**Hand-over after the customer visit: restaurant serving robot**

The customer builds service robots and sells them through regional dealers. The dealers lay the route, train the staff and do every repair in the restaurant. They want a waiter robot: a cart in the shape of a waitress, holding one tray, that takes dishes from the kitchen to the tables and comes home. Restaurants buy it partly as an attraction, so it must look like a figure from all sides. Plan for 600 a year.

What they need:

- **Load:** 10 kg on the tray. Inside, the tray measures at least 440 x 290 mm and stands 800 to 1,050 mm above the floor, for seated guests.
- **Route:** the dealers' magnetic floor tape, 30 mm wide, with a radio tag at each table. At least 0.7 m/s.
- **Shift:** 8 hours on one charge, at 24 V and 50 W on average.
- **Floor:** level and indoors, mopped daily. With a full tray it must start from rest over tile lips and joint strips of 3 mm, dry or wet.
- **Size:** 1.4 to 1.75 m tall, at most 650 mm wide, and able to turn on the spot in a 1.1 m aisle. At most 50 kg, for two people to lift.
- **Stability:** upright on a 10 degree slope with a full tray, however the dishes stand.
- **People:** it must notice someone in its way, across its own width, and stop before it touches them. A stop button that staff can reach cuts the drives and leaves the controls alive.
- **Service:** one mechanic changes the battery with the robot standing. The tray comes off for washing at 60 °C.

The designer's answer:

**What the brief asks of the cart**

Three cases size the robot.

- **The tray hangs out in front.** 10 kg, 252 mm ahead of the wheel axle, gives 98 N x 0.252 m = 25 N m, all day.
- **A 3 mm edge from rest.** With a full tray and the dishes in front, the front castors carry about 213 N (estimate). A 75 mm castor wheel then needs 213 x √(75 x 3 − 3²) / (37.5 − 3) = 91 N of push.
- **A 10 degree slope.** A tall figure with a full tray has its centre of mass about 443 mm up and 17 mm ahead of the axle, or 32 mm with the dishes in front (estimate).

**Where the wheels and the weight go**

| Choice | Taken | Alternative | Why it loses |
|---|---|---|---|
| Drive wheels | Near the body's middle, castors at four corners | Axle 165 mm further back, two castors | The tray's corner sweeps 1.27 m instead of 0.97 m; the aisle is 1.1 m |
| Wheel mounting | Sprung | Rigid | With the front castors on a 3 mm strip, the frame rises 3 x 175 / 325 = 1.6 mm at the axle, and the drive wheels hang clear |
| Battery | Two lead-acid blocks, 12 kg, 137 mm behind the axle | Lithium, about 4 kg | Without that counterweight it tips at about 7 degrees with all of the load on the front half |
| Ballast | Steel plate, 4 kg, under the base plate, 131 mm behind the axle | None | With all of the load on the front half it tips at about 9 degrees |
| Tray support | Steel frame inside the arms | Arm shells alone | The load would hang on bonded seams all day |

The castors stand as far into the corners of the squarish hem as they can swivel.

**Grip without lifting the castors**

Each drive sits in a steel channel that trails from a pivot 90 mm ahead of the wheel. A 2 N/mm spring, 150 mm from the pivot and preloaded by 34 mm, pushes with 68 N. At the wheel that gives 68 x 150 / 90 = 113 N, plus 24 N of the drive's own weight: 137 N, or 275 N for both. With that push it takes the ballast to keep the rear castors down in braking.

The spring must be soft. The arm swings 5 degrees each way, about 13 mm at the spring. A 10 N/mm spring would need 130 N of preload just to follow a wheel into a dip. Both wheels would then push with about 480 N, more than the empty robot weighs.

**What each drive wheel needs and gets**

| | Needed | Available |
|---|---|---|
| Under way: 57 kg x 0.3 m/s² + 10 N rolling = 27 N, or 14 N a wheel | 0.9 N m | 1.5 N m rated |
| 3 mm edge: 45 N x 63.5 mm | 2.9 N m | 4 N m peak, briefly |
| Drive wheel right against a 3 mm edge: 137 N x 90 / (90 − 19.3) x 19.3 mm | 3.4 N m | 4 N m peak, briefly |
| Gearhead and coupling at that peak | 4 N m | 6 and 5 N m |
| Outer bearing, robot with a full tray pushed over onto one wheel: 559 N x 44 / 17 | 1,450 N | 2,360 N static |
| 12 mm shaft, same case: 559 N x 27 mm / 170 mm³ | 89 MPa | far below yield for C45 |

The wheel shaft has its own two bearings, so the gearhead carries no wheel load. At 120 rpm a 127 mm wheel runs at 0.80 m/s.

**A skeleton for the tray, a skin for the looks**

The base plate carries two decks on posts. A 31.75 mm square mast stands on the lower deck and is stayed at the upper one. A bent tube, 25.4 x 1.6 mm, runs from hand to hand through the shoulders. Each hand takes 50 N of payload at 249 mm: 12.5 N m / 670 mm³ = 19 MPa, in S355.

The torso settles on the skirt first. Two bars then clamp the tube frame to the mast at the height it has found, so forming errors don't strain the shells.

**Pieces, materials and processes at 600 a year**

| Pieces | Material | Process | What it asks of the shape |
|---|---|---|---|
| Skirt, torso, arms, head, ears, hatch, mask | ABS | Vacuum forming | Skirt, torso, arms and head parted in halves; no undercuts; openings cut afterwards |
| Visor | Acrylic | Formed hot, routed | Part of a ball |
| Tray | ABS | Injection moulding | Draft, thin ribs, parting under the lip |
| Waist ring; neck and ear rings | ABS | Routed; turned | Play on the spigots for forming errors |
| Base plate, decks | Aluminium 6061 | Laser, drilled, anodised | Flat |
| Brackets, swing arms | Steel S235 | Laser, bent, zinc plated | Bearing and pivot seats bored in line after bending |
| Ballast plate | Steel S235 | Laser, counterbored, zinc plated | Flat; screw heads sunk |
| Battery tray | Aluminium 5052 | Laser, bent | Two bends |
| Mast; arm tube | S235; S355 | Sawn; bent; welded to their plates | Powder coated after welding |
| Posts, shafts, housings, caps | Aluminium, steel | Turned | Round; posts and shafts tapped in the end |
| Tray bands, touch box brackets | Stainless 304 | Laser, bent | Edges broken |

Injection moulding would suit the shells too, but a skirt half is 866 mm tall and 560 mm wide. A tool and press of that size are hard to justify for 600 sets.

**Bought parts**

Gear motors, wheels, castors, bearings, batteries, tape sensor, tag reader, three ultrasonic sensors, touch screen, stop button, relay and breaker.

**Seeing ahead and stopping**

The three sensors sit 305 mm up and 146 mm apart. The skirt slopes and curves there, so wedge washers turn them all level and straight ahead. Beams of 40 degrees cover about 590 mm at 0.4 m.

From 0.8 m/s, braking at 1 m/s² takes 0.8² / 2 = 0.32 m, and the tray stands 0.2 m ahead of the sensors. The robot must therefore start slowing at the first echo, at up to 1 m.

The stop button opens the drive relay and leaves the logic supplied. Each motor is then closed on a resistor, which brakes it but doesn't hold it.

**Cables**

Motor leads have a loop for the arm's swing and pass the deck through 32 mm grommets. The figure's loom climbs the mast through the waist ring. The leads of the two touch boxes beside the tray enter through a sealed gland, after a drip loop.

**Assembly and service**

Chassis first, then the skirt lowered over it, torso, head, touch boxes and tray. The batteries stand in one tray on runners, which lift it over the sill of the rear hatch (opening 212 x 484 mm). Two screws and a plug free it. For a motor, wheel or castor, the torso and then the skirt must come off.

**Check against the brief**

| Target | Verdict |
|---|---|
| 10 kg | Met: about 20 MPa in the arm tube, 40 with all of it over one hand, against a yield of 355 |
| Tray size and height | Met: about 490 x 332 mm inside, floor at 933 mm |
| Tape and tags | Not shown yet: the tape sensor hangs 11 mm above the floor, the tag reader 13. Their makers' ranges have to be compared with that; to be tested on a route |
| 0.7 m/s | Met: 0.80 m/s |
| 8 hours at 24 V, 50 W | Not shown with new batteries: 24 x 20 / 50 = 9.6 h is nominal, for a draw of about 1 A, and the robot takes 2.1 A. Missed with aged ones: 80% of that is 7.7 h. Larger blocks, or an earlier change, must be worked out, and both new and aged ones tested |
| 3 mm edge, dry | Met: grip 275 x 0.6 = 165 N against 91 N |
| 3 mm edge, wet | Met for the front castors on this sum: pulling presses the trailing arms down, which grips with 0.3 x 275 / (1 − 0.3 x 63.5 / 90) = 105 N, against 213 x 0.426 = 91 N with the dishes in front (estimate); to be tested. Springs preloaded by 24 mm would give only 81 N. Narrowly missed for drive wheels that stop right against the edge: they need a grip of √(127 x 3 − 3²) / (63.5 − 3) = 0.32, and a wet floor gives about 0.3. Treads with more grip have to be tried |
| Height, width | Met: 1,561 and 560 mm, 640 with the wider stance |
| Turn in 1.1 m | Met: 0.97 m |
| 50 kg | Met on the sum of pieces: 47 kg, 4 of it ballast. With about 1 for the wider base and skirt it is 48, but that is a guess: their new sections, the further sensors, the splash guards and any larger batteries have to be added up; to be weighed |
| 10 degree slope | Met. With all of the load on the front half: atan(118 / 443) = 15 degrees, less 3.5 of rocking on the springs, about 11. With it centred: atan(133 / 443) = 17 degrees, less 3.5, about 13 |
| Notice and stop | Partly missed: nothing is seen at tray height, and the beams are narrower than the robot close up. Stopping to be tested. More sensors, on the hands and further out in the skirt, must cover the full width; their number and aim have to be worked out |
| Stop button | Met for reach, 935 mm up on the back, and for cutting the drives; braking to be tested |
| Battery change | Met, with 12 kg to lift |
| Washing at 60 °C | Tray comes off with four fixings. Its steel bands are in doubt: from 20 to 60 °C the ABS outgrows them by about 0.7 mm at each end, and the bond is 0.6 mm thick. A thicker bond or shorter bands must be worked out; the bond to be tested |
| A figure from all sides | Drawn all round, with head, scarf, arms and skirt; the customer has yet to judge it |

Other weak spots: a sideways push of about 72 N without the ballast, and 72 x 47 / 43 = 79 N with it, at the shoulder tips it, and only a wider or heavier cart would change that. The brief leaves 90 mm: wheels, castors and skirt must move out by 40 a side, and the push be tested. The skirt's new sections have to be worked out for that, with the places of its seam strips, lugs and sensor wedges. There is no holding brake for ramps. The route must keep to level floor, as the brief has it. The base is open below at the wheels and castors, where mop water can splash up to the motors. It needs guards there, which aren't in the model yet.

The model that follows doesn't have the further sensors, the wider stance, other treads, splash guards, larger batteries or a changed fixing of the tray's bands yet. Sensors and wider stance hold up its release because people could be hurt, the treads because a wet strip could stop the robot.

design.py (build123d, millimetres) builds the pieces and their assembly, and ends with product, the parts list, where each made piece names the folder of its shop programs. Its other words: bodies: what moves as one, the first standing still; joins: how the copies of a body hold; joints: a tree, each at 0 in the pose drawn; holds_by: the pair that keeps a setting, or hand, or load; stops: copies that meet at the end of a range; rolls: how it runs on the floor; springs: their two ends; cables: drawn only; order: each copy with the way it comes from, and how far; show: about six seconds of the product at work; along: threaded on before the wire is fixed; in_place: wound, tied or threaded where it sits; carries: the load of its use; yearly: how many are made in a year; spec: the ratings, loads, sizes and flows of such a product; drives: what moves each axis; tools: tool points with their payload; tolerances: datums, sizes and fits that matter, by piece. Part 1 of 4:

FILE: design.py
"""Restaurant waiter robot: a tape-following cart with two sprung drive wheels under a rigid figure that carries a tray."""

import functools
import math
from bisect import bisect
from itertools import accumulate

from build123d import *


# ---------------------------------------------------------------- the figure (it faces -y, its left is +x)
WALL = 3  # formed ABS
DRAFT = 2
GLUE, SEAM, SKIN = 0.05, 0.08, 0.2  # a bond line; what each rim stands back from its seam; room for the formed wall's excess under a head
HEM_Z, WAIST_Z, ARMPIT_Z, NECK_Z, HEAD_Z = 28, 894, 1035, 1258, 1423
NECK_R = 53
RUN_OUT = 30  # the lofts run on past the shells' open ends
# sections: height, half width, depth in front, depth behind, fullness in front, fullness behind (2 is an ellipse)
WAIST = (103, 85, 82, 2.3, 2.4)
SKIRT_ROWS = [(HEM_Z - RUN_OUT, 281, 280, 239, 3.7, 3.4), (HEM_Z, 280, 278, 238, 3.7, 3.4), (70, 278, 274, 236, 3.7, 3.4), (160, 264, 257, 225, 3.5, 3.3), (305, 239, 228, 203, 3.1, 3),
              (460, 209, 196, 178, 2.8, 2.7), (610, 178, 166, 152, 2.6, 2.5), (750, 143, 132, 122, 2.5, 2.4), (825, 120, 107, 101, 2.4, 2.4),
              (862, 107, 90, 86, 2.3, 2.4), (880, *WAIST), (WAIST_Z + RUN_OUT, *WAIST)]
TORSO_ROWS = [(WAIST_Z - RUN_OUT, *WAIST), (912, *WAIST), (942, 106, 88, 82, 2.4, 2.6), (975, 116, 103, 82, 2.6, 2.9), (1020, 131, 131, 80, 2.8, 3.2),
              (1060, 140, 149, 77, 3, 3.3), (1090, 145, 152, 76, 3, 3.3), (1125, 150, 139, 76, 2.9, 3.3), (1165, 155, 108, 74, 2.7, 3.2),
              (1192, 157, 85, 69, 2.5, 2.8), (1206, 154, 74, 65, 2.3, 2.5), (1216, 138, 67, 62, 2.1, 2.2), (1225, 104, 61, 59, 2, 2),
              (1232, 76, 57, 56, 2, 2), (1240, 59, 54, 54, 2, 2), (1251, NECK_R, NECK_R, NECK_R, 2, 2), (NECK_Z + RUN_OUT, NECK_R, NECK_R, NECK_R, 2, 2)]
ARM_X = 176  # seam between the halves of an arm
# sections: y and z of the front or upper edge, y and z of the rear or lower edge, depth outward, depth inward, fullness
ARM_ROWS = [(-63, 1150, 50, 1150, 38, 66, 2.2), (-64, 1100, 46, 1100, 38, 52, 2.2), (-61, ARMPIT_Z, 38, ARMPIT_Z, 37, 34, 2.2),
            (-58, 975, 32, 970, 36, 33, 2.2), (-59, 944, 29, 915, 36, 33, 2.2), (-64, 927, 15, 868, 36, 33, 2.2),
            (-76, 918, -30, 846, 36, 33, 2.2), (-98, 914, -88, 847, 36, 31, 2.2), (-160, 912, -160, 857, 35, 26, 2.2),
            (-215, 911, -215, 864, 34, 22, 2.3), (-260, 911, -260, 862, 40, 25, 2.4), (-298, 911, -298, 861, 42, 27, 2.4)]
SHOULDER_RISE, HAND_TIP, HAND_TIP_Z = 59, 54, 890
WEB_X, WEB_Z, WEB_DEPTH = 168, (1044, 1180), (60, 42.5)  # fills the cleft of the armpit
RIB_Z, RIB_T, ARMPIT_GAP = 995, 5, 0.4
HEAD_R, NECK_BLEND = 138, 14
HEAD_PLUG_D, HEAD_PLUG_HOLE, HEAD_PLUG_DIP = 13, 10, 2.5  # at the back of the head, so many degrees under its middle
EAR_X, EAR_RING_H, EAR_BASE_R, EAR_H = 126, 10, 50, 27
EAR_R = (EAR_BASE_R ** 2 + EAR_H ** 2) / (2 * EAR_H)
EAR_WEB, EAR_ROOM_R, EAR_SPIGOT_R, EAR_SPIGOT = 2, 42, 48, 5
SOUND_W, SOUND_H, SOUND_ANGLES = 22, 7.5, (-54, -18, 18, 54)  # sound ports behind and under the ear
VISOR_TOP, VISOR_SIDE, VISOR_CHIN = (0, 56), (106, -8), (0, -74)  # from the head's centre
VISOR_BROW, VISOR_CHEEK, VISOR_R, VISOR_GAP = (100, 50), (96, -66), 18, 0.3
MASK_T, MASK_LAP, MASK_Y = 2.5, 8, -60
EYE_X, EYE_Z, EYE_D = 48, -7, 25
LENS_D, LENS_BACK, LENS_ROOM_D, LENS_ROOM, EYE_SCREW_X, LENS_TAP = 46, 119, 29, 6, 18.5, 7
PANEL_W, PANEL_H, PANEL_Z, PANEL_Y, PANEL_R, PANEL_DRAFT = 218, 168, 1108, 82, 14, 5  # raised panel on the back
SCREEN_W, SCREEN_H, SCREEN_CUT_W, SCREEN_CUT_H, SCREEN_CUT_R, SCREEN_PLAY = 202, 152, 190, 140, 7, 0.6  # 8 inch touch screen
STOP_Z, STOP_HOLE, BUTTON_Z, BUTTON_HOLE = 935, 22.5, 985, 19.5
SENSOR_Z, SENSOR_PITCH, SENSOR_HOLE = 305, 146, 18.5
WEDGE_D, WEDGE_BORE, WEDGE_BED = 25, 19, 0.04  # wedge washers, bedded in their cement, take the skirt's slope and curve out, so that all three sensors look level and straight ahead
MIDDLE_WEDGE, OUTER_WEDGE = (12, 3.5), (27.5, 7.5)  # angle, and height on the axis
SOCKET_Z, SOCKET_HOLE = 590, 16.5  # GX16 charging socket, above the reach of a mop
LEAD_Z, LEAD_HOLE, PLUG_WAY = 845, 20.5, 14  # the touch boxes' leads enter under the tray; their JST XH plugs pass, 11.3 over the corners
GLAND_D, GLAND_THREAD, GLAND_FLATS, GLAND_H, GLAND_RING, GLAND_PITCH = 20, 12, 25, 27, 1, 5.5  # an M20 x 1.5 gland, EN 62444, seals and grips both leads
HATCH_Z, HATCH_W, HATCH_H, HATCH_R, HATCH_LAP, HATCH_GAP, HATCH_T = 290, 212, 484, 14, (22, 13), 0.8, 2.5  # way to batteries, breaker and plugs
HATCH_SCREW_X, HATCH_SCREW_Z, HATCH_HOLE, RIVET_NUT_D = 117, 210, 5.5, 6
WAIST_RING_Z, WAIST_RING_T, WAIST_SCREW_Z, WAIST_SCREW_X, WAIST_TAP, RING_BOND = 884, 25, 902, 45, 14, 0.2
# the halves of torso and head are bonded round sizing plugs; the rings' spigots also leave room for forming, which strays 0.5 a side at the waist and 0.4 at the neck
WAIST_PLAY, NECK_PLAY, LEAD_IN = 0.8, 0.6, 2
LOOM_D, LOOM_X = 50, 55  # ways for the loom in the waist ring
NECK_RING_Z, NECK_RING_H, NECK_RING_BORE, NECK_SCREW_Z, NECK_SCREW_ANGLES = 1248, 28, 76, 1267, (90, 200, 340)
# strips that back the seams from inside, and the corners of each one's middle line, seen across its seam
STRIP_T, STRIP_W, SKIRT_STRIP_W, SHOULDER_STRIP_W, ARM_STRIP_W, STRIP_FLAT, STRIP_R, CROWN_ANGLE, JAW_ANGLE, JAW_AT = 2, 12, 24, 14, 13, 3, 1000, 116, 28, 136
SKIRT_STRIP = [(275, 38), (273.5, 73), (265.5, 124.5), (234, 305.5), (200, 482.5), (169, 630.5), (137.5, 754.5), (114, 829), (105, 852)]
FLANK_STRIP = [(98.5, 911), (99, 923), (102.5, 949), (126, 1018), (129, 1030)]
YOKE_STRIP = [(60, 1233.5), (76, 1227), (90, 1224), (131.5, 1214), (144, 1208.5)]
SHOULDER_STRIP = [(-56, 1046), (-59.5, 1084), (-58, 1165), (-42, 1190), (-16, 1203.5), (12.5, 1203.5), (33.5, 1188.5), (45.5, 1163.5), (44.5, 1130), (40, 1087), (34, 1045.5)]
ARM_STRIP = [(-53.5, 990), (-53, 964.5), (-55, 933.5), (-64.5, 916.5), (-88.5, 909.5), (-188.5, 906), (-314, 906), (-332.5, 901.5), (-346.5, 893.5), (-343.5, 880), (-329.5, 871),
             (-312, 866), (-283.5, 865.5), (-209.5, 870), (-156.5, 861.5), (-104, 852), (-43, 850.5), (-19.5, 851), (12.5, 867.5), (24.5, 908.5), (26, 949), (28.5, 990)]
# scarf: angle round the neck, height of its upper and lower edge, depth of its folds
SCARF_ROWS = [(92, 1280, 1240, 7), (135, 1281, 1236, 8), (180, 1282, 1233, 11), (215, 1275, 1218, 11), (245, 1262, 1196, 12), (270, 1256, 1184, 13),
              (292, 1258, 1172, 13), (312, 1267, 1162, 11), (325, 1274, 1212, 11), (360, 1282, 1233, 11), (405, 1281, 1236, 8), (448, 1280, 1240, 7)]

# ---------------------------------------------------------------- tray
TRAY_W, TRAY_D, TRAY_H, TRAY_R, TRAY_Y, TRAY_Z = 500, 342, 33, 16, -267, 918
TRAY_LIP, TRAY_LIP_H, TRAY_RIM, TRAY_FLOOR_Z, TRAY_FLOOR = 1.6, 3, 4.8, 12, 3
TRAY_RIB, TRAY_RIB_PITCH, TRAY_RIB_X, TRAY_RIB_DRAFT, TRAY_NOTCH = 2, 6.5, 62, 0.5, 4
TRAY_BOSS_D, TRAY_BOSS_X, INSERT_D, INSERT_L = 10, 219, 5, 8  # M4 heat-set inserts, at the size of the hole that their knurl melts into
TRAY_WASHER = (4.3, 9, 0.8)
BAND_T, BAND_H, BAND_GAP = 0.91, 25, 0.6
BAND_BOND = 0.6  # elastic polyurethane with spacer beads, which lets the tray grow under its band in warm washing water
BAND_BREAK = 0.2  # the band's cut edges are brushed off
MAT_T, MAT_SLOT, MAT_SLOT_L, MAT_PITCH, MAT_COLUMNS, MAT_ROWS, MAT_HOLE = 1.5, 3, 26, (16, 44), 29, 7, 10
HAND_SCREW_Y = WRIST_Y, PALM_Y = -160, -305
BOX, BOX_T, BOX_BEVEL, BOX_Z, BOX_PITCH = 84, 22, 1.5, 874, 60  # touch box; two screws 60 apart as on a wall box
BOX_BRACKET_W, BOX_BRACKET_H = 78, 60
BEARER_X, BEARER_L, TIE_HOLE, TIE_PITCH = (181, 228), 238, 4, 9  # the bracket's level leg lies on the hand and bears the tray
SPACER_D, SPACER_H, SPACER_HOLE = 12, 14, 14
DISH_AT, DISH_W, DISH_D, DISH_H = (-22, -285), 195, 150, 26

# ---------------------------------------------------------------- chassis, from the middle of the wheel axle
THIN, THICK, DECK, PLATE, HEAVY = 1.9, 3.04, 4.76, 6.35, 9.53  # sheet gauges
BEND_R = {THIN: 2.5, THICK: 3.5, BAND_T: TRAY_R - TRAY_LIP + BAND_BOND}
M3, M4, M5, M6, M8 = 3.4, 4.5, 5.5, 6.6, 9  # clearance holes
PITCH = {3: 0.5, 4: 0.7, 5: 0.8, 6: 1, 8: 1.25, 10: 1.5}
AXLE_Y = -15
BASE_Z, BASE_GAP = 23, 3  # the formed skirt strays 1.4 a side, and its seams 1 more
BASE_TOP = BASE_Z + PLATE
EDGE_BREAK = 0.3  # on all laser-cut edges of the base plate, which hands and cables meet
# the skirt stands on eight ABS lugs, each bonded to it over 30 x 18; their screws pass slots in the base plate, which take up its size and its growth with warmth
HEM_LUG_W, HEM_LUG_H, HEM_LUG_IN, HEM_LUG_OUT, HEM_BOND = 30, 18, 8, 14, 0.25  # the bond is thickest in the middle, where the wall bows away
HEM_LEAN, FRONT_LEAN = 2.3, 4.7
HEM_LUG_X, HEM_LUG_Y, HEM_SLOT, HEM_INSERT_D, HEM_INSERT_L, HEM_HOLE_L, HEM_WASHER = 104, 82, (11, M6), 6, 10, 12, (5.3, 15, 2)
WHEEL_D, WHEEL_W, TRACK = 127, 32, 480
AXLE_Z = WHEEL_D / 2
WHEEL_SLOT, WHEEL_SLOT_X, WHEEL_SLOT_R = (74, 134), 250, 6  # open to the edge: with the skirt off, a wheel slides off its shaft
CASTOR_H, CASTOR_D, CASTOR_W, CASTOR_TRAIL, CASTOR_PLATE, CASTOR_PITCH, CASTOR_WELL = 100, 75, 25, 24, 60, 48, 130
# the castors stand as far out in the hem's corners as they can swivel, their brackets turned along the hem; the batteries slide out between the rear pair
FRONT_CASTOR, REAR_CASTOR = (151, -174, 20), (173, 151, -27)  # x, y, turn
CASTOR_AT = [(s * x, y) for x, y, _ in (FRONT_CASTOR, REAR_CASTOR) for s in (1, -1)]
HAT_AT = [Location((s * x, y), s * turn) for x, y, turn in (FRONT_CASTOR, REAR_CASTOR) for s in (1, -1)]
HAT_L, HAT_W, HAT_PITCH, HAT_CORNER = 184, 64, 164, 19
SWING_X, SWING_W, SWING_TOP, SWING_LOW, SWING_NOSE, SWING_TAIL, SWING_RANGE = TRACK / 2 - 58, 68, 50.5, -22.5, -105, 77, 5
PIVOT_Y, PIVOT_D, PIVOT_W, PIVOT_L, PIVOT_EAR, PIVOT_PITCH = -90, 10, 59, 32, 13, 24  # both arms trail
DOWEL_D, DOWEL_L, DOWEL_PITCH = 4, 10, 19  # two dowels keep each wheel in track
BUSH_D, BUSH_L, BUSH_FLANGE = 12, 7, 1
PIN_HEAD_D, PIN_HEAD, PIN_GRIP, PIN_END, CLIP_D, CLIP_GROOVE = 14, 3, 75, 4, 8, 1.05
MOTOR_W, MOTOR_OFFSET, MOTOR_PITCH, MOTOR_BOSS_D, MOTOR_SHAFT_D = 60, 10, 49.5, 18, 10  # 60 mm square gearhead, four M5 on a circle of 70
GEARHEAD_L, MOTOR_L, ENCODER_L, MOTOR_SHAFT_L = 40, 67, 15, 19
PILOT_PLAY = 0.05  # gearhead and bearing housing are centred in seats that are bored in line
COUPLING_D, COUPLING_L, COUPLING_X, SET_SCREW_PITCH, FLAT = 25, 30, SWING_X - 13, 20, 0.5
BEARING_D, SHAFT_D, BEARING_W, SLEEVE_D, SLEEVE_L = 28, 12, 8, 15, 9  # bearing 6001
HOUSING_D, HOUSING_L, HOUSING_LIP, HOUSING_LIP_D, FLANGE_D, FLANGE_T, FLANGE_CIRCLE = 36, 28, 4, 23, 58, 6, 47
CIRCLIP_D, CIRCLIP_GROOVE = 29.4, 1.3  # DIN 472 28 x 1.2
FLANGE_X = SWING_X + SWING_W / 2
BEARING_X = FLANGE_X - HOUSING_L + HOUSING_LIP
HUB_X, HUB_L = BEARING_X + 2 * (BEARING_W + SLEEVE_L), 28
STUB_L, COLLAR_L, SEAT_L, END_TAP, END_WASHER_D = 14, 5, 58, 12, 22  # an M5 bolt in the shaft's end clamps hub, sleeves and inner rings
KEY_W, KEY_L, KEY_DEPTH, KEY_END = 4, 16, 2.5, 7  # DIN 6885 A 4 x 4 x 16
SPRING_Y, SPRING_D, SPRING_WIRE, SPRING_COILS, SPRING_L, SPRING_FREE = 60, 22, 2, 10, 60, 94
GUIDE_D, GUIDE_FOOT_D, GUIDE_SLOT, BUFFER_D, BUFFER_T, CAP_D, CAP_T = 10, 15.875, (12, 22), 16, 6, 25, 4
SPRING_Z = AXLE_Z + SWING_TOP + THICK
SWING_TRAVEL = round((SPRING_Y - PIVOT_Y + 6) * math.tan(math.radians(SWING_RANGE)), 1)  # at the buffers
GUIDE_FOOT = AXLE_Z + SWING_TOP - SWING_TRAVEL - BUFFER_T - BASE_TOP
GUIDE_L = SPRING_Z + SPRING_L - BASE_TOP
CAP_L = SPRING_L - SWING_TRAVEL - BUFFER_T
BATTERY_L, BATTERY_W, BATTERY_H, TERMINAL_AT, TERMINAL_D, TERMINAL_H = 181, 77, 167, (76, 26), 10, 8  # 12 V 20 Ah block
PACK_Y, PACK_WALL = 137, 40  # both blocks stand in a tray behind the axle, where they weigh against the dishes
PAD, PAD_GAP, PAD_Z = (140, 25, 4), 2.5, 22  # the foam is squeezed by 38%
BELT_X, BELT_W, BELT_T = 30, 25, 1.2
LUG_W, LUG_L, LUG_HOLE, TONGUE_W, TONGUE_L = 24, 28, 17, 18, 14
RUNNER_W, RUNNER_H, RUNNER_L, RUNNER_X, RUNNER_Y, RUNNER_PITCH = 12.7, 25.4, 180, 60, PACK_Y + 15, 120
BALLAST_W, BALLAST_L, BALLAST_T, BALLAST_Y, BALLAST_SINK = 184, 218, 12.7, 131, 4  # 4 kg under the batteries, against dishes at the front of the tray; the screws' heads are sunk
CLIP_L, CLIP_W, CLIP_Y, CLIP_HOLE, CLIP_PITCH, CLIP_SLOT = 35, 40, PACK_Y - BATTERY_W - 4, 22, 20, (23, 3.2)
PACK_Z = BASE_TOP + RUNNER_H
POST_D, LOWER_POST_L, UPPER_POST_L, TAP_DEPTH, MOUTH = 12.7, 220, 130, 16, 0.3
LOWER_DECK, UPPER_DECK, UPPER_POST_PITCH, DECK_R = (345, 272), (260, 240), (230, 210), 15
FRONT_POST, REAR_POST = (92, -123), (112, 80)
LOWER_POST_AT = [(s * x, y) for x, y in (FRONT_POST, REAR_POST) for s in (1, -1)]
LOWER_DECK_Z = BASE_TOP + LOWER_POST_L
LOWER_TOP = LOWER_DECK_Z + DECK
UPPER_DECK_Z = LOWER_TOP + UPPER_POST_L
UPPER_TOP = UPPER_DECK_Z + DECK
GROMMET_D, GROMMET_BORE, GROMMET_RIM, GROMMET_X = 40, 32, 46, 74  # a ten-way JST XH plug passes, 28 over the corners
MAST, MAST_WALL, MAST_R, MAST_L, MAST_PLAY, FOOT, FOOT_PITCH = 31.75, 1.6, 3.5, 880, 0.5, 88, 62
MAST_Z, MAST_SLEEVE_D, MAST_SLEEVE_HOLE, WELD_CHAMFER = LOWER_TOP + HEAVY, 12.7, 12.8, 1.5
MAST_SLEEVE_BORE, WASHER_T = 8, 1.6
CLAMP_L, CLAMP_W, CLAMP_PITCH, MAST_GAP = 62, 20, 44, 8.5  # the torso settles on the skirt; then two bars clamp its frame to the mast, at the height that it has found
TIE_Z, TIE_ROOM, MAST_TIE, LEAD_TIE, BOX_LEAD = 515, 6.2, (4.8, 1.3), (2.5, 1), 3.5  # ties: width and thickness
STAY_L, STAY_W, STAY_HOLE, STAY_PITCH = 34, 40, 22, 22
TUBE_D, TUBE_WALL, TUBE_R, TUBE_X, TUBE_END_Y = 25.4, 1.6, 55, 190, -290
TUBE_Y, TUBE_Z = AXLE_Y - MAST / 2 + TUBE_D / 2, MAST_Z + MAST_L + MAST_GAP + TUBE_D / 2
HAND_PLATE_Z = TRAY_Z - THIN - SPACER_H - PLATE
FOREARM_Z = HAND_PLATE_Z - TUBE_D / 2
HAND_PLATE_W, HAND_PLATE_END = 15, 10
WRIST_NUT_Z = HAND_PLATE_Z - TUBE_D - SPACER_H  # the rear screw goes on through the wrist, and is locked by a nut under it
SPACER_AT = [(WRIST_Y, HAND_PLATE_Z + PLATE), (PALM_Y, HAND_PLATE_Z + PLATE), (WRIST_Y, WRIST_NUT_Z)]
SHOULDER_PLATE_W, SHOULDER_PLATE_Z, SHOULDER_BOLT_Z = 88, (1045, 1180), (1062, 1124)
MAST_HOLE_Z = UPPER_TOP + STAY_HOLE
GUIDE_SENSOR, GUIDE_SENSOR_Y, GUIDE_SENSOR_PITCH, GUIDE_LEAD_Y = (165, 20, 12), -243, 150, -240
READER, READER_Y, READER_PITCH = (64, 50, 10), -195, 52
LEAD_D = 16  # a four-way JST XH plug passes, 13.6 over the corners

# ---------------------------------------------------------------- electrics
BOARD_T, BOARD_HOLE, STANDOFF_H = 1.6, 3.2, 10
MAIN_BOARD, MAIN_PITCH, MAIN_Y, BOARD_R = (180, 90), (85, 80), 70, 3
DRIVER_BOARD, DRIVER_PITCH, DRIVER_X = (56, 100), (46, 90), 128
# middle of each plug on its board
MAIN_PLUGS = {"supply": (-82, 30), "power": (-82, 16), "stop": (-82, 3), "relay": (-82, -7), "left drive": (66, -38), "right drive": (-67, -38), "guide": (-46, -38), "tags": (-31, -38),
              "sensor 1": (14, -38), "sensor 2": (28, -38), "sensor 3": (42, -38), "screen": (-13.75, -38), "left box": (83, -22), "right box": (83, -7), "head": (83, 14), "charger": (-22, 38.5)}
DRIVER_PLUGS = {"supply": (0, 43), "motor": (0, -43), "control": (22, 18.25), "encoder": (22, -4)}
PACK_PLUG, PACK_PLUG_AT, PACK_PLUG_LAP, PACK_PLUG_PITCH = (36.6, 48, 15.9), (72, 104), 14.7, 19  # two like halves of a 50 A battery connector
RAIL_L, RAIL_Y, RAIL_PITCH, RAIL_W, RAIL_H, RAIL_T = 85, 95, 70, 35, 7.5, 1  # EN 60715 top-hat rail 35 x 7.5
UNIT_W, UNIT_L, UNIT_SHOULDER, UNIT_TERMINAL = 17.5, 80, 45, 31
UNIT_X = {"breaker": -18, "relay": 0, "block": 18}
SPEAKER_CUT, SPEAKER_PITCH = 48, 42

UP = (Align.CENTER, Align.CENTER, Align.MIN)
DOWN = (Align.CENTER, Align.CENTER, Align.MAX)


# ================================================================ sculpted surfaces
def blended(rows, count, sizes):
    """Rows at even steps on curves through the given ones; the first sizes of a row measure the step."""
    steps = [math.dist(a[:sizes], b[:sizes]) for a, b in zip(rows, rows[1:])]
    rates = [[(v - u) / h for u, v in zip(a, b)] for a, b, h in zip(rows, rows[1:], steps)]
    slopes = [rates[0], *([2 * p * q / (p + q) if p * q > 0 else 0 for p, q in zip(a, b)] for a, b in zip(rates, rates[1:])), rates[-1]]
    run, out = [0, *accumulate(steps)], []
    for i in range(count):
        s = run[-1] * i / (count - 1)
        k = min(bisect(run, s), len(steps)) - 1
        t, h = (s - run[k]) / steps[k], steps[k]
        out.append([(1 + 2 * t) * (1 - t) ** 2 * a + t * (1 - t) ** 2 * h * p + t * t * (3 - 2 * t) * b + t * t * (t - 1) * h * q
                    for a, b, p, q in zip(rows[k], rows[k + 1], slopes[k], slopes[k + 1])])
    return out


def arch(a, b, depth, fullness, count):
    """Points on half a section from rim a to rim b, depth (a vector) high. Full sections lean in by the draft."""
    half = (b - a).length / 2
    lean, flat = math.tan(math.radians(DRAFT)) * min(fullness - 2, 1) * depth.length / half, []
    for k in range(401):
        t = k * math.pi / 400
        rise = math.sin(t) ** (2 / fullness) if 0 < k < 400 else 0
        flat.append((-(1 - lean * rise) * math.copysign(abs(math.cos(t)) ** (2 / fullness), math.cos(t)), rise))
    run = [0, *accumulate(math.hypot((q[0] - p[0]) * half ** 0.5, (q[1] - p[1]) * depth.length ** 0.5) for p, q in zip(flat, flat[1:]))]
    points = []
    for k in range(count):
        s = run[-1] * k / (count - 1)
        i = min(bisect(run, s), 400) - 1
        u, v = (p + (q - p) * (s - run[i]) / (run[i + 1] - run[i]) for p, q in zip(flat[i], flat[i + 1]))
        points.append((a + b) / 2 + (b - a) / 2 * u + depth * v)
    return points


def under_skin(skin, pull, inset, closed):
    """The grid of points that lies inset under a skin; it runs a little past the parting, and past each end that isn't closed."""
    grid = []
    for k, row in enumerate(skin):
        before, after, last = skin[max(k - 1, 0)], skin[min(k + 1, len(skin) - 1)], len(row) - 1
        way = (row[-1] - row[0]).cross(pull).dot(after[0] + after[-1] - before[0] - before[-1])
        inner = [p + (row[min(i + 1, last)] - row[max(i - 1, 0)]).cross(after[i] - before[i]).normalized() * (inset * math.copysign(1, way))
                 for i, p in enumerate(row)]
        for i in (0, -1):
            inner[i] -= pull * ((inner[i] - row[i]).dot(pull) + 0.5)
        grid.append(inner)
    for k, near, shut in ((0, 1, closed[0]), (-1, -2, closed[1])):
        out = (skin[k][-1] - skin[k][0]).cross(pull).normalized()
        out *= math.copysign(1, out.dot(skin[k][0] + skin[k][-1] - skin[near][0] - skin[near][-1]))
        level = skin[k][0].dot(out) + (-inset if shut else 1)
        ways = [out if shut else p - q for p, q in zip(grid[k], grid[near])]
        grid[k] = [p + w * ((level - p.dot(out)) / w.dot(out)) for p, w in zip(grid[k], ways)]
    return grid


def half_body(sections, pull, count, inset=0, closed=(False, False)):
    """A smooth solid on one side of a parting plane, through sections (rim, rim, depth, fullness); with inset, the room inside it."""
    grid = [arch(Vector(a), Vector(b), Vector(pull) * depth, fullness, count) for a, b, depth, fullness in sections]
    if inset:
        grid = under_skin(grid, Vector(pull), inset, closed)
    return Solid.make_loft([Wire([Edge.make_spline(row, parameters=list(range(count))), Edge.make_line(row[-1], row[0])]) for row in grid])


def upright(rows, side, inset):
    """The front (side -1) or rear (+1) half of a body with level sections."""
    return half_body([((-w, 0, z), (w, 0, z), sizes[side > 0], sizes[2 + (side > 0)]) for z, w, *sizes in rows], (0, side, 0), 21, inset)


@functools.cache
def skirt_body(side, inset=0):
    return upright(blended(SKIRT_ROWS, 52, 2), side, inset)


@functools.cache
def chest_body(side, inset=0):
    return upright(blended(TORSO_ROWS, 68, 3), side, inset)


def dome(row, reach, middle):
    """Rows that close an end of the arm, from its tip to the row."""
    return [(*(m + (v - m) * f + d * math.sqrt(1 - f * f) for v, m, d in zip(row[:4], middle * 2, reach * 2)), row[4] * f, row[5] * f, 2 + (row[6] - 2) * f)
            for f in (0.2, 0.3, 0.42, 0.55, 0.7, 0.82, 0.92, 0.98)]


@functools.cache
def arm_body(side, inset=0, length=1.0):
    """The outer (side +1) or inner (-1) half of the left arm, from the shoulder over that share of its length."""
    top, tip = ARM_ROWS[0], ARM_ROWS[-1]
    rows = blended([*dome(top, (0, SHOULDER_RISE), (0, top[1])), *ARM_ROWS, *dome(tip, (-HAND_TIP, 0), (tip[0], HAND_TIP_Z))[::-1]], 80, 6)
    sections = [((0, *r[0:2]), (0, *r[2:4]), r[4 + (side < 0)], r[6]) for r in rows[:round(len(rows) * length)]]
    return half_body(sections, (side, 0, 0), 13, inset, (True, True))


def beyond(way, at):
    """All that lies that way of a point."""
    return Plane(at, z_dir=way) * Pos(-2000, -2000) * Solid.make_box(4000, 4000, 2000)


def rounded_wire(plane, w, h, r):
    outline = Wire.make_rect(w, h)
    return plane * outline.fillet_2d(r, outline.vertices())


@functools.cache
def torso_body(side, inset=0):
    """Half the chest with the shoulders as far as the arms' seams; the back also has the raised panel."""
    floor = Plane((0, 0, ARMPIT_Z + inset), z_dir=(0, -side * math.tan(math.radians(DRAFT)), 1))
    shoulder = (Pos(ARM_X, 0, 0) * arm_body(-1, inset, 0.38)).split(floor).solid()
    armpit = shoulder.faces().sort_by(Axis.Z)[0].edges().sort_by(SortBy.LENGTH)[-1]
    shoulder = shoulder.fillet(WALL + 3 - inset, [armpit])
    shoulder &= beyond((0, side, 0), (0, -side * 0.5 * bool(inset), 0))
    web = half_body([((x, 0, WEB_Z[0]), (x, 0, WEB_Z[1]), WEB_DEPTH[side > 0], 3) for x in (-WEB_X, 0, WEB_X)], (0, side, 0), 13, inset)
    body = chest_body(side, inset) + shoulder + shoulder.mirror(Plane.YZ) + web
    if side > 0:
        panel = Solid.make_loft([rounded_wire(Plane((0, PANEL_Y - inset - d, PANEL_Z), (1, 0, 0), (0, 1, 0)), PANEL_W + 2 * (f - inset), PANEL_H + 2 * (f - inset), PANEL_R + f - inset)
                                 for d in (0, 38) for f in [(d + inset) * math.tan(math.radians(PANEL_DRAFT))]], ruled=True)
        body += panel.fillet(WALL + 3 - inset, panel.faces().sort_by(Axis.Y)[-1].edges())
    return body.solid()


def on_skin(body, start, way):
    """The place where a line from inside a body leaves it, with z outward."""
    point, normal = max(body.find_intersection_points(Axis(start, way)), key=lambda hit: hit[0].dot(Vector(way)))
    return Location(Plane(point, Vector(0, 0, 1).cross(normal), normal))


def on_skirt(side, x, z):
    return on_skin(skirt_body(side), (x, 0, z), (0, side, 0))


def level_outline(row, inset):
    """The whole outline of a level section, inset all round."""
    w, *sizes = row
    points = [p for side in (-1, 1) for p in arch(Vector(side * w, 0), Vector(-side * w, 0), Vector(0, side * sizes[side > 0]), sizes[2 + (side > 0)], 21)[:-1]]
    inward = [Vector(0, 0, 1).cross(points[(k + 1) % 40] - points[k - 1]).normalized() if k % 20 else -points[k].normalized() for k in range(40)]
    points = [p + n * inset for p, n in zip(points, inward)]
    return Face(Wire([Edge.make_spline(half, parameters=list(range(21))) for half in (points[:21], points[20:] + points[:1])]))


def hem_outline(inset):
    """Inside the skirt, at the top of the base plate."""
    _, *row = min(blended(SKIRT_ROWS, 2000, 2), key=lambda r: abs(r[0] - BASE_TOP))
    return level_outline(row, WALL + inset)


def in_the_hem(x, y, way):
    """Where the screw of a lug stands whose back lies on the skirt, that way from x and y; its x points outward."""
    wall = on_skin(skirt_body(1 if y + way[1] > 0 else -1, WALL), (x, y, BASE_TOP + HEM_LUG_H / 2), way)
    out = Plane(wall).x_dir.cross(Vector(0, 0, 1))
    return Location(Plane((wall.position.X, wall.position.Y, 0), out, (0, 0, 1))) * Pos(-HEM_BOND - HEM_LUG_OUT, 0, 0)


def behind(place, body, r):
    """Where a nut of that radius seats in the hollow wall behind a place."""
    rim = [place * Rot(0, 0, a) * Pos(r, 0, -4 * WALL) for a in range(0, 360, 30)]
    way = (place * Pos(0, 0, 1)).position - place.position
    return place * Pos(0, 0, min((on_skin(body, p.position, way).position - place.position).dot(way) for p in rim) - GLUE)


def drilled(places, d, depth=10):
    """Holes square to a skin."""
    with Locations(*places):
        Cylinder(d / 2, 2 * depth, mode=Mode.SUBTRACT)


def tapped_blind(places, size, depth):
    """Threads that deep, in core holes that go further."""
    drilled(places, size, depth)
    drilled(places, size - PITCH[size], depth + 3.5 * PITCH[size])


HEM_LUG_AT = [in_the_hem(s * x, y, (s * across, along, 0))
              for x, y, across, along in ((HEM_LUG_X, 0, 0, -1), (0, AXLE_Y - HEM_LUG_Y, 1, 0), (0, AXLE_Y + HEM_LUG_Y, 1, 0), (HEM_LUG_X, 0, 0, 1)) for s in (1, -1)]
SENSOR_WEDGES = (OUTER_WEDGE, MIDDLE_WEDGE, OUTER_WEDGE)
SENSOR_SKINS = [Plane(on_skirt(-1, k * SENSOR_PITCH, SENSOR_Z)) for k in (-1, 0, 1)]
SENSOR_SEATS = [Location(Plane(skin.origin, skin.z_dir.cross(Vector(0, -1, 0)), skin.z_dir).offset(-WEDGE_BED)) for skin in SENSOR_SKINS]
SENSOR_AT = [seat * Rot(tilt, 0, 0) for seat, (tilt, _) in zip(SENSOR_SEATS, SENSOR_WEDGES)]
SOCKET_AT, HATCH_AT, LEAD_AT = on_skirt(1, 0, SOCKET_Z), on_skirt(1, 0, HATCH_Z), on_skirt(-1, 0, LEAD_Z)
HATCH_SCREW_AT = [on_skirt(1, x * HATCH_SCREW_X, HATCH_Z + z * HATCH_SCREW_Z) for x in (-1, 1) for z in (-1, 0, 1)]
STOP_AT, BUTTON_AT = (on_skin(chest_body(1), (0, 0, z), (0, 1, 0)) for z in (STOP_Z, BUTTON_Z))
WAIST_SCREW_AT = [on_skin(chest_body(side), (x, 0, WAIST_SCREW_Z), (0, side, 0)) for side, x in ((-1, 0), (1, -WAIST_SCREW_X), (1, WAIST_SCREW_X))]
NECK_SCREW_AT = [Rot(0, 0, a) * Location((NECK_R, 0, NECK_SCREW_Z - HEAD_Z), (0, 90, 0)) for a in NECK_SCREW_ANGLES]  # from the head's centre
HEAD_PLUG_AT = Rot(-90 - HEAD_PLUG_DIP, 0, 0) * Pos(0, 0, HEAD_R)
EYE_AT = [Location(Plane((0, 0, 0), (0, 0, 1), (0, -1, 0))) * Rot(0, math.degrees(math.asin(EYE_Z / HEAD_R)), 0) * Rot(s * math.degrees(math.asin(EYE_X / HEAD_R)), 0, 0) for s in (-1, 1)]
BACK = Plane((0, 0, 0), (1, 0, 0), (0, 1, 0))  # seen from behind: its y runs down


# ================================================================ shells
def trim(x=(), y=(), z=()):
    """Rims square to the axes, each as (place, the side that stays)."""
    for way, rims in zip((Vector(1, 0, 0), Vector(0, 1, 0), Vector(0, 0, 1)), (x, y, z)):
        for place, side in rims:
            split(bisect_by=Plane(way * place, z_dir=way * side).offset(SEAM), keep=Keep.TOP)


def between(low, high):
    return (low, 1), (high, -1)


def make_skirt_front():
    with BuildPart() as shell:
        add(skirt_body(-1))
        trim(y=[(0, -1)], z=between(HEM_Z, WAIST_Z))
        add(skirt_body(-1, WALL), mode=Mode.SUBTRACT)
        drilled(SENSOR_AT, SENSOR_HOLE, 15)
        drilled([LEAD_AT], LEAD_HOLE)
    return shell.part


def wedge_washer(tilt, height):
    """From the square face, on which the sensor or its nut bears."""
    with BuildPart() as wedge:
        Cylinder(WEDGE_D / 2, 2 * height, align=DOWN)
        Hole(WEDGE_BORE / 2)
        split(bisect_by=Plane(Location((0, 0, -height), (-tilt, 0, 0))), keep=Keep.TOP)
    return wedge.part


def make_sensor_wedge():
    return wedge_washer(*MIDDLE_WEDGE)


def make_outer_wedge():
    return wedge_washer(*OUTER_WEDGE)


def lug_section(lean):
    bevel = HEM_LUG_H / 2 * math.tan(math.radians(lean))
    return [(-HEM_LUG_IN, 0), (HEM_LUG_OUT + bevel, 0), (HEM_LUG_OUT - bevel, HEM_LUG_H), (-HEM_LUG_IN, HEM_LUG_H)]


def hem_lug(lean):
    """From its screw, on the base plate; the back, at +x, leans as the skirt does."""
    with BuildPart() as lug:
        with BuildSketch(Plane.XZ):
            Polygon(*lug_section(lean), align=None)
        extrude(amount=HEM_LUG_W / 2, both=True)
        Cylinder(HEM_INSERT_D / 2, HEM_HOLE_L, align=UP, mode=Mode.SUBTRACT)
        with Locations((0, 0, HEM_HOLE_L)):
            Cone(HEM_INSERT_D / 2, 0, 0.3 * HEM_INSERT_D, align=UP, mode=Mode.SUBTRACT)
    return lug.part


def make_front_lug():
    return hem_lug(FRONT_LEAN)


def make_skirt_lug():
    return hem_lug(HEM_LEAN)


def hatch_opening():
    with BuildSketch(BACK) as outline:
        with Locations((0, -HATCH_Z)):
            RectangleRounded(HATCH_W, HATCH_H, HATCH_R)
    return outline.sketch


def make_skirt_back():
    with BuildPart() as shell:
        add(skirt_body(1))
        trim(y=[(0, 1)], z=between(HEM_Z, WAIST_Z))
        add(skirt_body(1, WALL), mode=Mode.SUBTRACT)
        extrude(hatch_opening(), 300, mode=Mode.SUBTRACT)
        drilled(HATCH_SCREW_AT, RIVET_NUT_D)
        drilled([SOCKET_AT], SOCKET_HOLE)
    return shell.part


def hatch_body(proud):
    """The skirt from the hatch's middle, with z outward."""
    return HATCH_AT.inverse() * skirt_body(1, -proud)


def hatch_rim():
    with BuildSketch() as outline:
        RectangleRounded(HATCH_W + 2 * HATCH_LAP[0], HATCH_H + 2 * HATCH_LAP[1], HATCH_R)
    return outline.sketch


def make_hatch():
    with BuildPart() as hatch:
        extrude(hatch_rim(), 50, both=True)
        add(hatch_body(HATCH_GAP + HATCH_T), mode=Mode.INTERSECT)
        add(hatch_body(HATCH_GAP), mode=Mode.SUBTRACT)
        drilled([HATCH_AT.inverse() * place for place in HATCH_SCREW_AT], HATCH_HOLE)
    return hatch.part


def make_torso_front():
    with BuildPart() as shell:
        add(torso_body(-1))
        trim(between(-ARM_X, ARM_X), [(0, -1)], between(WAIST_Z, NECK_Z))
        add(torso_body(-1, WALL), mode=Mode.SUBTRACT)
        drilled(WAIST_SCREW_AT[:1], M5)
    return shell.part


def screen_cut(play=0):
    with BuildSketch(BACK.offset(PANEL_Y - 2 * WALL)) as outline:
        with Locations((0, -PANEL_Z)):
            RectangleRounded(SCREEN_CUT_W + play, SCREEN_CUT_H + play, SCREEN_CUT_R)
    return outline.sketch


def make_torso_back():
    with BuildPart() as shell:
        add(torso_body(1))
        trim(between(-ARM_X, ARM_X), [(0, 1)], between(WAIST_Z, NECK_Z))
        add(torso_body(1, WALL), mode=Mode.SUBTRACT)
        extrude(screen_cut(SCREEN_PLAY), 3 * WALL, mode=Mode.SUBTRACT)
        drilled(WAIST_SCREW_AT[1:], M5)
        drilled([STOP_AT], STOP_HOLE)
        drilled([BUTTON_AT], BUTTON_HOLE)
    return shell.part


@functools.cache
def make_left_arm_outer():
    with BuildPart() as shell:
        add(arm_body(1))
        trim(x=[(0, 1)])
        add(arm_body(1, WALL), mode=Mode.SUBTRACT)
        drilled([Pos(TUBE_X - ARM_X, y, z + SPACER_H / 2) for y, z in SPACER_AT], SPACER_HOLE, 15)
    return shell.part


@functools.cache
def make_left_arm_inner():
    with BuildPart() as shell:
        add(arm_body(-1))
        trim(x=[(0, -1)], z=[(ARMPIT_Z - ARMPIT_GAP, -1)])
        add(arm_body(-1, WALL), mode=Mode.SUBTRACT)
    return shell.part


def mirrored(part):
    with BuildPart() as other_hand:
        add(part.mirror(Plane.YZ))
    return other_hand.part


def make_right_arm_outer():
    return mirrored(make_left_arm_outer())


def make_right_arm_inner():
    return mirrored(make_left_arm_inner())


def make_arm_rib():
    """Bonds the upper arm to its tube."""
    front, _, rear, _, outward, inward, fullness = min(blended(ARM_ROWS[:5], 100, 2), key=lambda r: abs(r[1] + r[3] - 2 * RIB_Z))
    section = level_outline(((rear - front) / 2, outward, inward, fullness, fullness), WALL + 0.25)
    with BuildPart() as rib:
        extrude(Location((0, (front + rear) / 2), 90) * section, RIB_T, dir=(0, 0, 1))
        with BuildSketch():
            with Locations((TUBE_X - ARM_X + 20, TUBE_Y)):
                SlotCenterToCenter(40, TUBE_D + 2 * GLUE)
        extrude(amount=RIB_T, mode=Mode.SUBTRACT)
    return rib.part


def head_body(inset=0):
    """The ball with its neck, about the ball's centre."""
    blend_r = NECK_R + NECK_BLEND
    blend_z = -math.sqrt((HEAD_R + NECK_BLEND) ** 2 - blend_r ** 2)
    share = (HEAD_R - inset) / (HEAD_R + NECK_BLEND)
    low = NECK_Z - HEAD_Z - bool(inset)
    with BuildPart() as ball:
        with BuildSketch(Plane.XZ):
            with BuildLine():
                Polyline((0, HEAD_R - inset), (0, low), (NECK_R - inset, low), (NECK_R - inset, blend_z))
                RadiusArc((NECK_R - inset, blend_z), (blend_r * share, blend_z * share), NECK_BLEND + inset)
                ThreePointArc((blend_r * share, blend_z * share), (HEAD_R - inset, 0), (0, HEAD_R - inset))
            make_face()
        revolve(axis=Axis.Z)
    return ball.part


def visor_outline(more=0):
    (bx, bz), (cx, cz) = VISOR_BROW, VISOR_CHEEK
    with BuildSketch(Plane.XZ) as outline:
        with BuildLine():
            ThreePointArc((-bx, bz), VISOR_TOP, (bx, bz))
            ThreePointArc((bx, bz), VISOR_SIDE, (cx, cz))
            ThreePointArc((cx, cz), VISOR_CHIN, (-cx, cz))
            ThreePointArc((-cx, cz), (-VISOR_SIDE[0], VISOR_SIDE[1]), (-bx, bz))
        make_face()
        fillet(outline.vertices(), VISOR_R)
        if more:
            offset(amount=more)
    return outline.sketch


def head_half(side):
    with BuildPart() as shell:
        add(head_body())
        add(head_body(WALL), mode=Mode.SUBTRACT)
        trim(between(-EAR_X, EAR_X), [(0, side)], [(NECK_Z - HEAD_Z, 1)])
        drilled([place for place in NECK_SCREW_AT if place.position.Y * side > 0], M4)
    return shell.part


def make_head_front():
    with BuildPart() as shell:
        add(head_half(-1))
        extrude(visor_outline(VISOR_GAP), 2 * HEAD_R, dir=(0, -1, 0), mode=Mode.SUBTRACT)
    return shell.part


def make_head_back():
    with BuildPart() as shell:
        add(head_half(1))
        drilled([HEAD_PLUG_AT], HEAD_PLUG_HOLE)
    return shell.part


def make_visor():
    with BuildPart() as visor:
        extrude(visor_outline(), 2 * HEAD_R, dir=(0, -1, 0))
        Sphere(HEAD_R, rotation=(0, 0, 90), mode=Mode.INTERSECT)
        Sphere(HEAD_R - WALL, rotation=(0, 0, 90), mode=Mode.SUBTRACT)
        drilled([eye * Pos(0, 0, HEAD_R) for eye in EYE_AT], EYE_D)
    return visor.part


MASK_R = HEAD_R - WALL - GLUE


def make_mask():
    """Laps the window from inside; visor and eyes are bonded to it."""
    with BuildPart() as mask:
        Sphere(MASK_R, rotation=(0, 0, 90))
        Sphere(MASK_R - MASK_T, rotation=(0, 0, 90), mode=Mode.SUBTRACT)
        with Locations((0, MASK_Y, (VISOR_TOP[1] + VISOR_CHIN[1]) / 2)):
            Box(2 * (VISOR_SIDE[0] + MASK_LAP), HEAD_R, VISOR_TOP[1] - VISOR_CHIN[1] + 2 * MASK_LAP, align=(Align.CENTER, Align.MAX, Align.CENTER), mode=Mode.INTERSECT)
        drilled([eye * Pos(0, 0, HEAD_R) for eye in EYE_AT], EYE_D)
    return mask.part


def turned(outline):
    """A solid of revolution about z from its half section [(radius, z), ...]."""
    with BuildSketch(Plane.XZ, mode=Mode.PRIVATE) as section:
        Polygon(*outline, align=None)
    return revolve(section.sketch, Axis.Z)


LENS_STEM, LENS_SEAT = EYE_D / 2 - 0.15, MASK_R - MASK_T - GLUE


def on_ball(r, ball):
    return r, math.sqrt(ball ** 2 - r ** 2)


def make_eye_lens():
    """Opal plug, flush with the visor; z runs from the head's centre."""
    stem, seat = LENS_STEM, LENS_SEAT
    with BuildPart() as lens:
        with BuildSketch(Plane.XZ):
            with BuildLine():
                RadiusArc((0, HEAD_R), on_ball(stem, HEAD_R), HEAD_R)
                Line(on_ball(stem, HEAD_R), on_ball(stem, seat))
                RadiusArc(on_ball(stem, seat), on_ball(LENS_D / 2, seat), seat)
                Polyline(on_ball(LENS_D / 2, seat), (LENS_D / 2, LENS_BACK), (LENS_ROOM_D / 2, LENS_BACK), (LENS_ROOM_D / 2, LENS_BACK + LENS_ROOM), (0, LENS_BACK + LENS_ROOM), (0, HEAD_R))
            make_face()
        revolve(axis=Axis.Z)
        tapped_blind([Pos(s * EYE_SCREW_X, 0, LENS_BACK) for s in (-1, 1)], 3, LENS_TAP)
    return lens.part


EAR_SEAT_R = round(math.sqrt(HEAD_R ** 2 - EAR_X ** 2), 1)
EAR_OUTLINE = [(EAR_SEAT_R, 0), (EAR_SEAT_R, 1), (EAR_BASE_R, EAR_RING_H)]
EAR_BORE = [(EAR_ROOM_R, EAR_RING_H), (EAR_ROOM_R, EAR_WEB), (SPEAKER_CUT / 2, EAR_WEB), (SPEAKER_CUT / 2, -EAR_SPIGOT)]

def make_ear_ring():
    """Baffle of the loudspeaker and seat of the ear dome; x points to the middle of the sound ports."""
    with BuildPart() as ring:
        turned([(EAR_SPIGOT_R, -EAR_SPIGOT), (EAR_SPIGOT_R, 0), *EAR_OUTLINE, *EAR_BORE])
        with GridLocations(SPEAKER_PITCH, SPEAKER_PITCH, 2, 2):
            Hole(1.5)  # M3
        with Locations(*[Rot(0, 0, a) * Pos(EAR_BASE_R, 0, EAR_RING_H) for a in SOUND_ANGLES]):
            Box(EAR_BASE_R / 2, SOUND_W, SOUND_H, align=DOWN, mode=Mode.SUBTRACT)
    return ring.part


def make_ear():
    with BuildPart() as ear:
        with Locations((0, 0, EAR_H - EAR_R)):
            Sphere(EAR_R)
            Sphere(EAR_R - WALL, mode=Mode.SUBTRACT)
        trim(z=[(0, 1)])
    return ear.part


NECK_RING_D, NECK_SPIGOT_R = 2 * (NECK_R - WALL - RING_BOND), NECK_R - WALL - NECK_PLAY
NECK_OUTLINE = [(NECK_RING_D / 2 - 1, 0), (NECK_RING_D / 2, 1), (NECK_RING_D / 2, NECK_Z - NECK_RING_Z - 1), (NECK_SPIGOT_R, NECK_Z - NECK_RING_Z),
                (NECK_SPIGOT_R, NECK_RING_H - LEAD_IN), (NECK_SPIGOT_R - LEAD_IN, NECK_RING_H)]
NECK_TAP_AT = [Pos(0, 0, HEAD_Z - NECK_RING_Z) * place * Pos(0, 0, -WALL - NECK_PLAY) for place in NECK_SCREW_AT]


def make_neck_ring():
    """Bonded into the torso; the head goes over its spigot."""
    with BuildPart() as ring:
        turned([*NECK_OUTLINE, (NECK_RING_BORE / 2, NECK_RING_H), (NECK_RING_BORE / 2, 0)])
        drilled(NECK_TAP_AT, 4, 15)  # M4
    return ring.part


WAIST_BAND = WAIST_Z - WAIST_RING_Z
WAIST_TAP_AT = [Pos(0, 0, -WAIST_RING_Z) * place * Pos(0, 0, -WALL - WAIST_PLAY) for place in WAIST_SCREW_AT]


def make_waist_ring():
    """Bonded into the skirt, and the mast's upper guide; the torso goes over its spigot."""
    with BuildPart() as ring:
        extrude(level_outline(WAIST, WALL + WAIST_PLAY), WAIST_RING_T, dir=(0, 0, 1))
        chamfer(ring.edges().group_by(Axis.Z)[-1], LEAD_IN)
        extrude(level_outline(WAIST, WALL + RING_BOND), WAIST_BAND, dir=(0, 0, 1))
        with BuildSketch():
            with Locations((0, AXLE_Y)):
                RectangleRounded(MAST + 2 * MAST_PLAY, MAST + 2 * MAST_PLAY, MAST_R + MAST_PLAY)
        extrude(amount=WAIST_RING_T, mode=Mode.SUBTRACT)
        chamfer(ring.faces().sort_by(Axis.Z)[0].inner_wires()[0].edges(), LEAD_IN)
        with GridLocations(2 * LOOM_X, 0, 2, 1):
            Hole(LOOM_D / 2)
        tapped_blind(WAIST_TAP_AT, 5, WAIST_TAP)
    return ring.part


def strip_bends(corners):
    """Angle and middle radius at each corner of a strip: as wide as the legs beside it allow."""
    legs = [Vector(b) - Vector(a) for a, b in zip(corners, corners[1:])]
    share = 1 if len(legs) == 2 else 0.5
    turns = [(math.atan2(a.cross(b).Z, a.dot(b)), share * (min(a.length, b.length) - STRIP_FLAT)) for a, b in zip(legs, legs[1:])]
    return [(turn, min(STRIP_R, round(room / math.tan(abs(turn) / 2), 2))) for turn, room in turns]


def seam_strip(corners, width=STRIP_W):
    """Bonded into one half shell by half its width, it lines up the other's rim, and makes the seam a lap."""
    with BuildPart() as strip:
        with BuildLine(Plane.XZ) as path:
            FilletPolyline(*corners, radius=[r for _, r in strip_bends(corners)])
        with BuildSketch(Plane(path.wire() @ 0, (0, 1, 0), path.wire() % 0)):
            Rectangle(width, STRIP_T)
        sweep(path=path.wire())
    return strip.part


def make_skirt_strip():
    return seam_strip(SKIRT_STRIP, SKIRT_STRIP_W)


def make_flank_strip():
    return seam_strip(FLANK_STRIP)


def make_yoke_strip():
    return seam_strip(YOKE_STRIP)


def make_shoulder_strip():
    return seam_strip(SHOULDER_STRIP, SHOULDER_STRIP_W)


def make_arm_strip():
    return seam_strip(ARM_STRIP, ARM_STRIP_W)


def head_strip(angle):
    """Corners of a strip that lies over that angle of the head's seam, about the crown."""
    r, half = HEAD_R - WALL - STRIP_T / 2 - RING_BOND - GLUE, math.radians(angle / 2)
    leg = r * math.tan(half) + STRIP_FLAT
    return [(s * leg * math.cos(half), r / math.cos(half) - abs(s) * leg * math.sin(half)) for s in (-1, 0, 1)]


def make_crown_strip():
    return seam_strip(head_strip(CROWN_ANGLE))


def make_jaw_strip():
    return seam_strip(head_strip(JAW_ANGLE))


def make_scarf():
    """A folded neckerchief, knotted at the nape, its point on the left breast."""
    sections = []
    for angle, top, low, fold in blended(SCARF_ROWS, 37, 1):
        way = Vector(math.cos(math.radians(angle + 0.5)), math.sin(math.radians(angle + 0.5)), 0)
        body, lying, puffed = chest_body(1 if way.Y > 0 else -1), [], []
        hits = [way * NECK_R + Vector(0, 0, z) if z > NECK_Z - 2 else on_skin(body, (0, 0, z), way).position for z in (top + (low - top) * k / 14 for k in range(15))]
        line = Edge.make_spline(hits[::2])
        for k in range(13):
            point, along = line @ (k / 12), line % (k / 12)
            out = along.cross(way.cross(Vector(0, 0, 1))).normalized() * -1
            lift = 2.4 * min(1, max(0, (point.Z - 1240) / 15)) + 0.1
            wave = 0.65 + 0.35 * math.cos(k * math.pi / 2 + math.radians(angle))
            lying.append(point + out * lift)
            puffed.append(point + out * (lift + 1.5 + fold * wave * math.sin(math.pi * (k + 0.4) / 12.8) ** 0.5 * (1 - k / 20)))
        sections.append(Wire([Edge.make_spline(lying, parameters=list(range(13))), Edge.make_line(lying[-1], puffed[-1]),
                              Edge.make_spline(puffed[::-1], parameters=list(range(13))), Edge.make_line(puffed[0], lying[0])]))
    with BuildPart() as scarf:
        add(Solid.make_loft(sections))
        with Locations((0, NECK_R + 16, 1262)):
            Sphere(12.5)  # the knot
            for side in (-1, 1):
                Cone(7, 1.5, 48, rotation=(-112, side * 48, 0), align=UP)
    return scarf.part


# ================================================================ tray
HAND_SCREW_AT = [(s * TUBE_X, y - TRAY_Y) for s in (1, -1) for y in HAND_SCREW_Y]
TRAY_BOSS_AT = [(s * TRAY_BOSS_X, k * (WRIST_Y - TRAY_Y)) for s in (1, -1) for k in (-1, 1)]
FRONT_BOSS_AT, REAR_BOSS_AT = TRAY_BOSS_AT[::2], TRAY_BOSS_AT[1::2]
TRAY_PARTING = TRAY_H - TRAY_LIP_H


def tray_outline(z, inset):
    with BuildSketch(Plane.XY.offset(z)) as outline:
        RectangleRounded(TRAY_W - 2 * inset, TRAY_D - 2 * inset, TRAY_R - inset)
    return outline.sketch


def tray_ribs(across, along):
    """Ribs under the floor, at those y and at those x."""
    for size, places in (((TRAY_W - 5, TRAY_RIB), [(0, y) for y in across]), ((TRAY_RIB, TRAY_D - 5), [(s * x, 0) for s in (-1, 1) for x in along])):
        with BuildSketch(Plane.XY.offset(TRAY_FLOOR_Z), mode=Mode.PRIVATE) as ribs:
            with Locations(*places):
                Rectangle(*size)
        extrude(ribs.sketch, -TRAY_FLOOR_Z, taper=TRAY_RIB_DRAFT)


def make_tray():
    """Two screws from below in front and two through the floor behind free it for washing, and the touch boxes stay on the hands."""
    with BuildPart() as tray:
        extrude(tray_outline(TRAY_PARTING, TRAY_LIP), -TRAY_PARTING, taper=0.7)
        extrude(tray_outline(TRAY_PARTING, 0), TRAY_LIP_H)
        extrude(tray_outline(TRAY_H, TRAY_RIM - 0.5), TRAY_FLOOR_Z + TRAY_FLOOR - TRAY_H, taper=1.5, mode=Mode.SUBTRACT)
        extrude(tray_outline(0, TRAY_RIM - 0.4), TRAY_FLOOR_Z, taper=1.5, mode=Mode.SUBTRACT)
        # three ribs cross over each palm, for a hand of 150 N on a corner; the middle ones are notched for the screws' heads
        rear, front = (y - TRAY_Y for y in HAND_SCREW_Y)
        tray_ribs((rear, -rear, front), (TRAY_RIB_X, TUBE_X))
        with BuildSketch():
            with Locations(*HAND_SCREW_AT):
                Rectangle(2 * TRAY_RIB_PITCH, 2 * TRAY_RIB_PITCH)
        extrude(amount=TRAY_NOTCH, taper=2, mode=Mode.SUBTRACT)
        tray_ribs(*[(middle - TRAY_RIB_PITCH, middle + TRAY_RIB_PITCH) for middle in (front, TUBE_X)])
        with BuildSketch(Plane.XY.offset(TRAY_FLOOR_Z)):
            with Locations(*TRAY_BOSS_AT):
                Circle(TRAY_BOSS_D / 2)
        extrude(amount=-TRAY_FLOOR_Z, taper=1)
        for z, r in ((TRAY_FLOOR_Z, 0.75), (TRAY_FLOOR_Z + TRAY_FLOOR, 1)):
            fillet(tray.edges().filter_by(lambda e: abs(e.bounding_box().max.Z - z) + e.bounding_box().size.Z < 0.01), r)
        with BuildSketch():
            with Locations(*FRONT_BOSS_AT):
                Circle(INSERT_D / 2)
        extrude(amount=TRAY_FLOOR_Z, taper=TRAY_RIB_DRAFT, mode=Mode.SUBTRACT)
        with BuildSketch():
            with Locations(*REAR_BOSS_AT):
                Circle(M4 / 2)
        extrude(amount=TRAY_FLOOR_Z + TRAY_FLOOR, taper=TRAY_RIB_DRAFT, mode=Mode.SUBTRACT)
    return tray.part


MAT_INSET = TRAY_RIM + 1
MAT_SLOT_AT = [(x, y) for i in range(MAT_COLUMNS) for j in range(MAT_ROWS - i % 2)
               for x, y in [((i - (MAT_COLUMNS - 1) / 2) * MAT_PITCH[0], (j - (MAT_ROWS - 1 - i % 2) / 2) * MAT_PITCH[1])]]


def make_tray_mat():
    with BuildPart() as mat:
        with BuildSketch():
            add(tray_outline(0, MAT_INSET))
            with Locations(*MAT_SLOT_AT):
                SlotOverall(MAT_SLOT_L, MAT_SLOT, rotation=90, mode=Mode.SUBTRACT)
            with Locations(*REAR_BOSS_AT):
                Circle(MAT_HOLE / 2, mode=Mode.SUBTRACT)
        extrude(amount=MAT_T)
    return mat.part


def folded(corners, thickness, width):
    """A strip bent along y; corners (x, z) lie on the middle of its thickness."""
    with BuildSketch(Plane.XZ, mode=Mode.PRIVATE) as section:
        with BuildLine():
            FilletPolyline(*corners, radius=BEND_R[thickness] + thickness / 2)
        trace(line_width=thickness)
    return extrude(section.sketch, width / 2, both=True)


BAND_X, BAND_Y = (size / 2 - TRAY_LIP + BAND_BOND + BAND_T / 2 for size in (TRAY_W, TRAY_D))
BAND_FOLD = [(-BAND_X, BAND_GAP / 2), (-BAND_X, BAND_Y), (BAND_X, BAND_Y), (BAND_X, BAND_GAP / 2)]


def band_blank():
    with BuildPart() as band:
        folded(BAND_FOLD, BAND_T, BAND_H)
    return band.part


def make_tray_band():
    with BuildPart() as band:
        add(band_blank())
        across, along = band.edges().group_by(Axis.Y), band.edges().group_by(Axis.Z)
        chamfer(across[0] + across[-1] + along[0].filter_by(Axis.Y), BAND_BREAK)
    return band.part


BOX_FOLD = [(BEARER_X[0] - TRAY_W / 2, -THIN / 2), (THIN / 2, -THIN / 2), (THIN / 2, -BOX_BRACKET_H)]
BEARER_MIDDLE = sum(BEARER_X) / 2 - TRAY_W / 2
